**ISO-K double claw clamp: product brief**

**Who needs it and why**
- Vacuum technicians join pipes with ISO-K flanges, which have no bolt holes. They need a small clamp with two claws that hooks over both rims and draws the joint shut.
- Four to eight clamps go round each joint.

**What it must fit**
- ISO 1609 flanges, DN 63 to DN 250: 95 to 290 mm outside diameter, 12 mm thick, stainless steel.
- Claw groove in the back of each flange: 2 mm deep, 5 mm wide, starting 2.5 mm inside the rim.
- With the centring ring in place, the joint measures 27.9 mm over the rims and 23.9 mm between groove floors.

**Targets**
- At least 6 kN of draw per clamp. Over-tightening by a third must leave no permanent set.
- No more than 100 N of hand force at 150 mm for normal tightening.
- Goes on from the side without being taken apart, and tightens with one common hand tool.
- Must not dent the flange grooves, because flanges are reused.

**Size and mass**
- At most 30 mm wide round the rim and 25 mm high above it.
- At most 75 mm along the pipe, from open for fitting to fully shut.
- Under 200 g.

**Environment**
- Room air, outside the vacuum seal. Wiped with alcohol.
- Bake-out to 200 °C.
- No rust in normal indoor use.

**Volume and cost**
- 30,000 a year.
- Factory cost under 7 US dollars, complete. Processes and suppliers are open.

# The design

**What the joint asks of one clamp**

Normal draw is 6 kN. A third more gives 8 kN, and I size everything for that. The claws can only pull in the flange grooves, so the load runs beside whatever draws them together. That offset is the main difficulty.

The drawing member has to pass outside the rim. I put its axis 8 mm above the rim and let the claws reach 7 mm inward, so their tips lie 15 mm from the axis. The middle of a 3.2 mm lip is then 13.4 mm off the axis. At 8 kN the claws are spread by 8 × 13.4 = 107 N m.

**Holding the claws parallel**

The simplest layout is two loose claws on an ordinary bolt, but then the bolt alone takes the 107 N m. An M10 thread has a root section modulus of about 53 mm³, so the stress would be about 2,000 MPa. An M16 could carry it, but bolt, nut and washer would weigh over 150 g before either claw is made, which leaves too little of the 200 g.

Instead, one claw is part of the bolt and the other is part of a long body that the bolt slides in. Under load the bolt tilts slightly. The back of its neck bears on the channel's roof at the body's far end, and its thread bears in a hole at the nut end. With a 45 mm body, this couple is 107 / 45 = 2.4 kN.

At 30 mm the couple would be 3.6 kN, and the nominal stress at the bolt's shoulder about 680 MPa before the root's concentration. So the body is 45 mm long, which still keeps the fully shut clamp to 67 mm.

**One spanner, and a hook that cannot turn**

The neck has a round back of 6.5 mm radius and flanks that flare by 6°. The channel follows it with 0.1 mm over the crown and about 0.15 mm at each flank. The nut's torque therefore cannot swing the hook out of its groove, and no second tool is needed.

**Sizing the thread and shank**

With a torque coefficient of 0.2, M10 needs 12 N m for 6 kN and 16 N m for 8 kN. At the clamped gap the thread ends 10.9 mm from the nut seat, so it sees 2.4 × 10.9 = 26 N m of bending. That gives about 490 MPa, plus 153 MPa of tension on the root section: about 640 MPa.

M8 would reach about 1,200 MPa, beyond the roughly 1,000 MPa yield of 42CrMo4 at 38 HRC. Annealed austenitic stainless, which yields at roughly 200 MPa, is far too soft for this bolt.

Bending is higher at the neck's shoulder: 2.4 × 19.9 = 48 N m. The shank there is 10.7 mm thick, with a 0.8 mm root radius. Its nominal stress is about 480 MPa; a 10 mm shank would see nearly 590 MPa.

**A hole in two diameters**

The thread bears in the end wall, but the thicker shank must enter the same wall as the jaws shut. One plain 11 mm hole would let the bolt tilt about 0.8°, and the nut would bear on one edge and bend the thread further.

The hole is therefore a 10.2 mm guide, 4.8 mm long, with an 11.4 mm pocket behind it for the shank. Tilt falls to about 0.25°. The price is that about three thread crests carry the 2.4 kN. Their contact pressure in the guide has still to be worked out.

**Lips in a round groove**

Each lip is 3.2 mm thick at its middle. Behind it a notch 3.8 mm wide and 2.7 mm deep takes the flange's raised rim, which is 2.5 by 2 mm. The extra 0.7 mm of depth lets the lip reach the groove floor before the rim touches the notch.

The body is about 25 mm wide at its claw. On the 95 mm flange the groove curves away by 1.7 mm over half that width, and a straight lip of this thickness would foul the groove's outer wall by over 0.3 mm at its ends. The body's notch is therefore arched to R90. This thins the lip's ends to about 2.3 mm and leaves about 0.5 mm at both tip and corners. The hook is only about 16 mm wide; its notch is arched to R145.

Depth is set by contact with the rim. A keel under the neck stands level with the hook's notch roof and rides on one flange. The notch roof and wall roots of the body rest on the other. The keel leads the hook's lip into its groove, and a small ramp on the end wall's lower edge leads the rim into the body's notch.

**Getting over the rims**

The lips open to 29 mm, which clears the 27.9 mm joint by 1.1 mm. The last 6 mm of the bolt, its 1 mm tip chamfer included, is still in the nut. At 23.9 mm the whole 8 mm nut is engaged and 3.1 mm of bolt shows beyond it.

**Where the metal can go**

Bending in the body falls toward its far end, so the side walls slope up from the claw to the open end. The end wall is 11 mm thick from seat to lip, and the roof over the channel is about 5.9 mm.

**Making 30,000 of each for the cost aim**

A body milled from a 45 × 25 × 27.5 mm block would turn about two thirds of the steel into chips. A forging struck into the channel's open side leaves the notch to be milled, because the lip makes it an undercut from there. Investment casting forms both, so I use it for both claw pieces. It needs no draft here, but it wants rounded edges and roots.

- **Body:** C45, cast with 0.5 mm of stock on the nut seat. The seat is faced and the guide drilled in one set-up, so that they are square. It is then tempered to 30 HRC.
- **Hook bolt:** 42CrMo4, cast with the shank running on to the tip as stock for the thread. The gate on the hook's end is ground flush, the thread is turned, and the piece is tempered to 38 HRC. A 3 mm run-out separates thread and shank.

Both are zinc plated, which serves the cost aim better than stainless; whether it keeps off rust is not shown yet. The hardened bolt is baked after plating. The nut (DIN 934 M10, class 10) and washer (10.5 × 22 × 2 mm) are bought.

**Putting it together**

1. Feed the bolt, thread first, along the channel and through the end wall, with the lips facing each other.
2. Slip on the washer.
3. Run on the nut until thread shows beyond it.
4. Check that the bolt slides freely.

**Check against the brief**

- **Flange fit, DN 63 to 250:** met, with about 0.5 mm at the tightest places on DN 63.
- **6 kN draw, and a third over without set:** to be tested. The body's notch root is the weak spot, at an estimated nine tenths of yield at 8 kN. A slicker thread gives more force for the same torque: at a coefficient of 0.15, 16 N m would give 10.7 kN and overload that root. The torque limit must therefore be set from friction measured on plated parts.
- **Hand force:** to be tested; 12 N m / 0.15 m = 80 N at the assumed thread friction, and drag in the guide adds to it.
- **Side fitting, one tool:** met; the lips clear the rims by 1.1 mm, and a 17 mm spanner fits the nut. Nothing stops the opening, though, so a careless fitter can run the nut off. That stays open: the bolt needs a stop at its tip, and more length to keep the 29 mm opening.
- **No dents in the grooves:** to be tested. The hook's lip bears on about 37 mm², so 8,000 / 37 gives about 215 MPa, just above the roughly 200 MPa yield of annealed stainless flanges. The hook's lip needs a larger bearing face before release.
- **Width and height:** met, at about 25 mm of the 30 allowed and 21 mm of the 25.
- **Length:** met; 62 mm open, 60 mm clamped and 67 mm fully shut, against 75 mm.
- **Mass:** met; about 19.4 cm³ of steel × 7.85 = 152 g, under the 200 g.
- **200 °C:** to be tested. The castings are tempered far above that, but at 200 °C steel commonly loses a tenth or more of its yield, which is all that the body's notch root has to spare at 8 kN. The stainless flanges also expand more than the clamp and add load. The wall behind the notch must be thickened.
- **Rust:** to be tested. The thread crests that bear in the guide will scuff their zinc; if they rust, the bolt needs a tougher coating.
- **Alcohol:** met; it attacks neither zinc nor steel.
- **Cost:** not costed. Near-net castings, little machining, zinc plating and standard nut and washer all serve it, but quotes at 30,000 a year must show a total under 7 US dollars.

design.py (build123d, millimetres) builds the pieces and their assembly, and ends with product, the parts list, where each made piece names the folder of its shop programs. Its other words: bodies: what moves as one, the first standing still; joints: a tree, each at 0 in the pose drawn; stops: copies that meet at the end of a range; followers: pushed along until they touch; order: each copy with the way it comes from, and how far; show: about six seconds of the product at work; comes_out: pulls right out; pushed: stays until it is moved on; yearly: how many are made in a year; spec: the ratings, loads, sizes and flows of such a product.

FILE: design.py
"""ISO-K double claw clamp, M10, for flanges DN 63 to 250. Each piece lies along x, the bolt's axis."""
from math import cos, radians, sin, tan

from build123d import *


# Both claws fit the ISO 1609 (ISO-K) flange: a groove 5 wide and 2 deep, behind a rim 2.5 wide
claw_reach = 15  # axis to the claw's tip, the same on both claws
lip_thickness, lip_radius = 3.2, 0.4  # thickness at the lip's middle
notch_width, notch_depth, notch_root = 3.8, 2.7, 1
body_arch, hook_arch = 90, 145  # the notches curve with the rim, so that the lips' ends clear it on the smallest flange
bevel_run, bevel_rise = 6, 6.5
corner_radius, edge_radius, fine_radius = 1, 0.8, 0.3
notch_roof = -claw_reach + lip_thickness + notch_width

# Hook bolt: x = 0 at the neck's shoulder
bolt_length = 60
neck_length, neck_radius, neck_depth, neck_flare = 27, 6.5, 6.5, 6
hook_length = 12
keel_width, keel_taper = 12, 55  # rides on the rim of the hook's flange and leads the hook's lip into its groove
shank_diameter, shank_length, shank_root = 10.7, 6, 0.8
thread_diameter, pitch, tip_chamfer = 10, 1.5, 1  # ISO 261 M10
hook_lip = neck_length - hook_length
bolt_tip = neck_length - bolt_length
thread_end = -shank_length - 2 * pitch

# Claw body: x = 0 at the washer's seat
body_length = 45
back_radius, back_centre, body_flare = 10, 2.5, 8
end_wall = 11  # seat to lip
wall_root, wall_knee, wall_end = (11.2, -9), (17.5, -4.7), (body_length, 2)  # lower edge of the side walls
wall_radius, knee_radius, nose_radius = 2, 10, 1.5
# The load tilts the bolt until its neck bears on the channel's roof and its thread in the guide; the body is hardened for it
side_play, roof_play, channel_root = 0.15, 0.1, 0.4  # between channel and neck, a side
guide_diameter, guide_chamfer = 10.2, 0.1
guide_length = end_wall - shank_length - 0.2  # all of the wall that the shank leaves, three turns of the thread
pocket_diameter, pocket_chamfer = 11.4, 0.4  # takes the shank as the jaws shut
# A ramp on the end wall's lower edge leads the flange's rim into the notch
ramp_outline = [(end_wall - 2, notch_roof - 0.5, 0), (end_wall + 1, notch_roof - 0.5, 0), (end_wall + 1, notch_roof + 1, 0)]

# Washer and DIN 934 nut
washer_bore, washer_diameter, washer_thickness, washer_edge = 10.5, 22, 2, 0.5
nut_flats, nut_height, nut_face, nut_sink, nut_angle = 17, 8, 16, 0.5, 30

# Lip to lip: two flanges with their centring ring take 23.9, and their rims pass at 27.9
gap, gap_shut, gap_working, gap_open = 19.5, hook_lip, 23.9, 29
clamp_torque, clamp_force = 16, 8000  # N m on the nut, N at the lips

# Side outlines of the two castings, before lip and notch are cut from them: x, z, corner radius
hook_step = hook_lip - corner_radius
body_outline = [(0, 2 * back_radius, 0), (0, -claw_reach + bevel_rise, corner_radius),
                (bevel_run, -claw_reach, corner_radius), (wall_root[0], -claw_reach, nose_radius),
                (*wall_root, corner_radius), (*wall_knee, knee_radius), (*wall_end, wall_radius),
                (body_length, 2 * back_radius, 0)]
hook_outline = [(-2, 2 * neck_radius, 0), (-2, -neck_depth, corner_radius),
                (hook_step, -neck_depth, corner_radius), (hook_step, -claw_reach, corner_radius),
                (neck_length - bevel_run, -claw_reach, corner_radius),
                (neck_length, -claw_reach + bevel_rise, corner_radius), (neck_length, 2 * neck_radius, 0)]


def round_backed(radius, centre, flare, start, end, end_radius=0):
    """A bar along x with a round back and flanks that flare toward the claws; end_radius rounds it at start."""
    lean, foot = radians(flare), -claw_reach - 5
    y, z = radius * cos(lean), centre + radius * sin(lean)
    half = y + (z - foot) * tan(lean)
    with BuildPart() as bar:
        with BuildSketch(Plane.YZ.offset(start)):
            with BuildLine():
                ThreePointArc((y, z), (0, centre + radius), (-y, z))
                Polyline((-y, z), (-half, foot), (half, foot), (y, z))
            make_face()
        extrude(amount=end - start)
        if end_radius:
            fillet(bar.faces().sort_by(Axis.X)[0].edges().sort_by(Axis.Z)[1:], end_radius)
    return bar.part


def side_outline(corners):
    """A face in the middle plane through corners (x, z, radius)."""
    with BuildSketch(Plane.XZ) as outline:
        with BuildLine():
            Polyline(*[corner[:2] for corner in corners], close=True)
        make_face()
        for x, z, radius in corners:
            if radius:
                fillet(outline.vertices().sort_by_distance((x, z))[0], radius)
    return outline.sketch


def notch(lip, side, radius):
    """The room for the flanges before the lip at x = lip, arched to radius. side: 1 if the lip faces +x, else -1."""
    floor, far = lip - side * notch_depth, lip + side * neck_length
    back, foot = notch_roof - notch_width, -2 * claw_reach
    arch = Axis((0, 0, notch_roof - radius), (1, 0, 0))
    with BuildPart() as cut:
        add(side_outline([(far, notch_roof, 0), (floor, notch_roof, notch_root), (floor, back, lip_radius),
                          (lip, back, lip_radius), (lip, foot, 0), (far, foot, 0)]).rotate(arch, -15))
        revolve(axis=arch, revolution_arc=30)
    return cut.part


def make_claw_body():
    guide, pocket = guide_diameter / 2, pocket_diameter / 2
    channel = neck_radius + side_play, roof_play - side_play, neck_flare
    with BuildPart() as body:
        extrude(side_outline(body_outline), 2 * back_radius, both=True)
        add(round_backed(back_radius, back_centre, body_flare, -5, body_length + 5), mode=Mode.INTERSECT)
        fillet(body.edges(Select.NEW), edge_radius)
        add(notch(end_wall, 1, body_arch), mode=Mode.SUBTRACT)
        fillet(body.edges(Select.NEW), fine_radius)
        # The channel backs the neck and keeps the bolt from turning
        add(round_backed(*channel, end_wall, body_length + 5, channel_root), mode=Mode.SUBTRACT)
        ramp = extrude(side_outline(ramp_outline), back_radius, both=True, mode=Mode.PRIVATE)
        add(ramp & round_backed(*channel, 0, body_length), mode=Mode.SUBTRACT)
        with BuildSketch():
            Polygon((0, 0), (end_wall, 0), (end_wall, pocket + pocket_chamfer), (end_wall - pocket_chamfer, pocket),
                    (guide_length + pocket - guide, pocket), (guide_length, guide), (guide_chamfer, guide),
                    (0, guide + guide_chamfer), align=None)
        revolve(axis=Axis.X, mode=Mode.SUBTRACT)
    return body.part


def make_hook_bolt():
    thread, shank, room = thread_diameter / 2, shank_diameter / 2, notch(hook_lip, -1, hook_arch)
    with BuildPart() as bolt:
        extrude(side_outline(hook_outline), 2 * neck_radius, both=True)
        add(round_backed(neck_radius, 0, neck_flare, -5, neck_length + 5), mode=Mode.INTERSECT)
        fillet(bolt.edges(Select.NEW), edge_radius)
        split(bisect_by=Plane.YZ)
        fillet(bolt.faces().sort_by(Axis.X)[0].edges(), fine_radius)
        add(room, mode=Mode.SUBTRACT)
        fillet(bolt.edges(Select.NEW), fine_radius)
        # The keel carries the notch's roof on along the neck
        with BuildSketch(Plane.XY.offset(-neck_depth)):
            with Locations((corner_radius, 0)):
                Rectangle(hook_lip + notch_depth, keel_width, align=(Align.MIN, Align.CENTER))
        extrude(amount=notch_roof + neck_depth - fine_radius, taper=keel_taper)
        add(room, mode=Mode.SUBTRACT)
        with BuildSketch():
            with BuildLine():
                Polyline((0, shank + shank_root), (0, 0), (bolt_tip, 0), (bolt_tip, thread - tip_chamfer),
                         (bolt_tip + tip_chamfer, thread), (-shank_length, thread),
                         (-shank_length + shank - thread, shank), (-shank_root, shank))
                RadiusArc((-shank_root, shank), (0, shank + shank_root), -shank_root)
            make_face()
        revolve(axis=Axis.X)
    return bolt.part


def make_washer():
    with BuildPart() as washer:
        with BuildSketch(Plane.YZ):
            Circle(washer_diameter / 2)
            Circle(washer_bore / 2, mode=Mode.SUBTRACT)
        extrude(amount=washer_thickness)
        fillet(washer.faces().sort_by(Axis.X)[0].edges(), washer_edge)
    return washer.part


def make_nut():
    bore, face, rim = thread_diameter / 2, nut_face / 2, nut_flats * 2 / 3
    drop = (rim - face) * tan(radians(30))
    with BuildPart() as nut:
        with BuildSketch(Plane.YZ):
            RegularPolygon(nut_flats / 2, 6, major_radius=False, rotation=90)
        extrude(amount=nut_height)
        with BuildSketch():
            Polygon((0, face), (0, bore + nut_sink), (nut_sink, bore), (nut_height - nut_sink, bore),
                    (nut_height, bore + nut_sink), (nut_height, face), (nut_height - drop, rim), (drop, rim), align=None)
        revolve(axis=Axis.X, mode=Mode.INTERSECT)
    return nut.part


bolt_x = end_wall + gap - hook_lip
nut_x = -washer_thickness - nut_height

if __name__ == "__main__":
    assembly = Compound(children=[
        Location((0, 0, claw_reach)) * make_claw_body(),  # Claw body-1
        Location((bolt_x, 0, claw_reach)) * make_hook_bolt(),  # Hook bolt-1
        Location((-washer_thickness, 0, claw_reach)) * make_washer(),  # Washer-1
        Location((nut_x, 0, claw_reach), (nut_angle, 0, 0)) * make_nut(),  # Nut-1
    ])

turn_per_mm = 360 / pitch
travel_shut = gap - gap_shut
travel_off = bolt_x + bolt_tip + washer_thickness - nut_sink  # the nut has left the thread

product = {
    "name": "ISO-K double claw clamp M10",
    "yearly": 30000,
    "pieces": {
        "Claw body": {"folder": "claw_body", "material": "steel C45", "finish": "zinc steel"},
        "Hook bolt": {"folder": "hook_bolt", "material": "alloy steel 42CrMo4", "finish": "zinc steel",
                      "threads": [{"male": True, "d": thread_diameter, "pitch": pitch,
                                   "from": [bolt_tip, 0, 0], "to": [thread_end, 0, 0]}]},
        "Washer": {"bought": "plain washer NF E 25-513 M10 series M, 10.5 x 22 x 2", "material": "steel", "finish": "zinc steel"},
        "Nut": {"bought": "hexagon nut DIN 934 M10, class 10", "material": "steel", "finish": "zinc steel",
                "threads": [{"male": False, "d": thread_diameter, "pitch": pitch, "from": [0, 0, 0], "to": [nut_height, 0, 0]}]},
    },
    # The washer lies loose on the thread and only travels with the body
    "bodies": {"bolt": ["Hook bolt-1"], "body": ["Claw body-1", "Washer-1"], "nut": ["Nut-1"]},
    "joints": [
        {"name": "tighten", "type": "screw", "on": "bolt", "moves": "nut", "at": [nut_x, 0, claw_reach], "axis": [1, 0, 0],
         "pitch": pitch, "range": [travel_off * turn_per_mm, travel_shut * turn_per_mm], "comes_out": True},
        # Nothing stops the jaw at travel_off: with the nut taken away, washer and body slide right off
        {"name": "jaw", "type": "slide", "on": "bolt", "moves": "body", "at": [0, 0, claw_reach], "axis": [1, 0, 0],
         "range": [travel_off, travel_shut]},
    ],
    # The nut pushes the jaw shut; once the nut is backed off, a hand slides the jaw open
    "followers": [{"joint": "jaw", "between": ["Washer-1", "Nut-1"], "pushed": True}],
    "stops": [{"joint": "jaw", "at": travel_shut, "between": ["Claw body-1", "Hook bolt-1"]}],
    "order": [
        {"put": ["Hook bolt-1"]},
        {"put": ["Claw body-1"], "from": [-1, 0, 0], "travel": 65},
        {"put": ["Washer-1"], "from": [-1, 0, 0], "travel": 20},
        {"put": ["Nut-1"], "from": [-1, 0, 0], "travel": 20},
    ],
    "show": [{"move": {"tighten": (gap - gap_open) * turn_per_mm, "jaw": gap - gap_open}, "seconds": 2.5},
             {"move": {"tighten": (gap - gap_working) * turn_per_mm}, "seconds": 2},
             {"move": {"tighten": 0}, "seconds": 1.5}],
    "spec": {
        "mates": [["Claw body-1", "ISO-K claw groove", [end_wall, 0, lip_thickness / 2], [1, 0, 0]],
                  ["Hook bolt-1", "ISO-K claw groove", [end_wall + gap, 0, lip_thickness / 2], [-1, 0, 0]]],
        "size": [body_length - bolt_x - bolt_tip, None, claw_reach + back_centre + back_radius],
        "range_c": [0, 200],
        # Through a spanner of 17; the stroke is from open to shut
        "work": [{"drive": "tighten", "by": "arm", "out": "jaw", "travel": gap_open - gap_shut, "newtons": clamp_force}],
        "loads": [{"joint": "tighten", "newton_metres": clamp_torque},
                  {"on": "Claw body-1", "newtons": clamp_force, "way": [-1, 0, 0], "at": [end_wall, 0, lip_thickness / 2]},
                  {"on": "Hook bolt-1", "newtons": clamp_force, "way": [1, 0, 0], "at": [end_wall + gap, 0, lip_thickness / 2]}],
    },
}
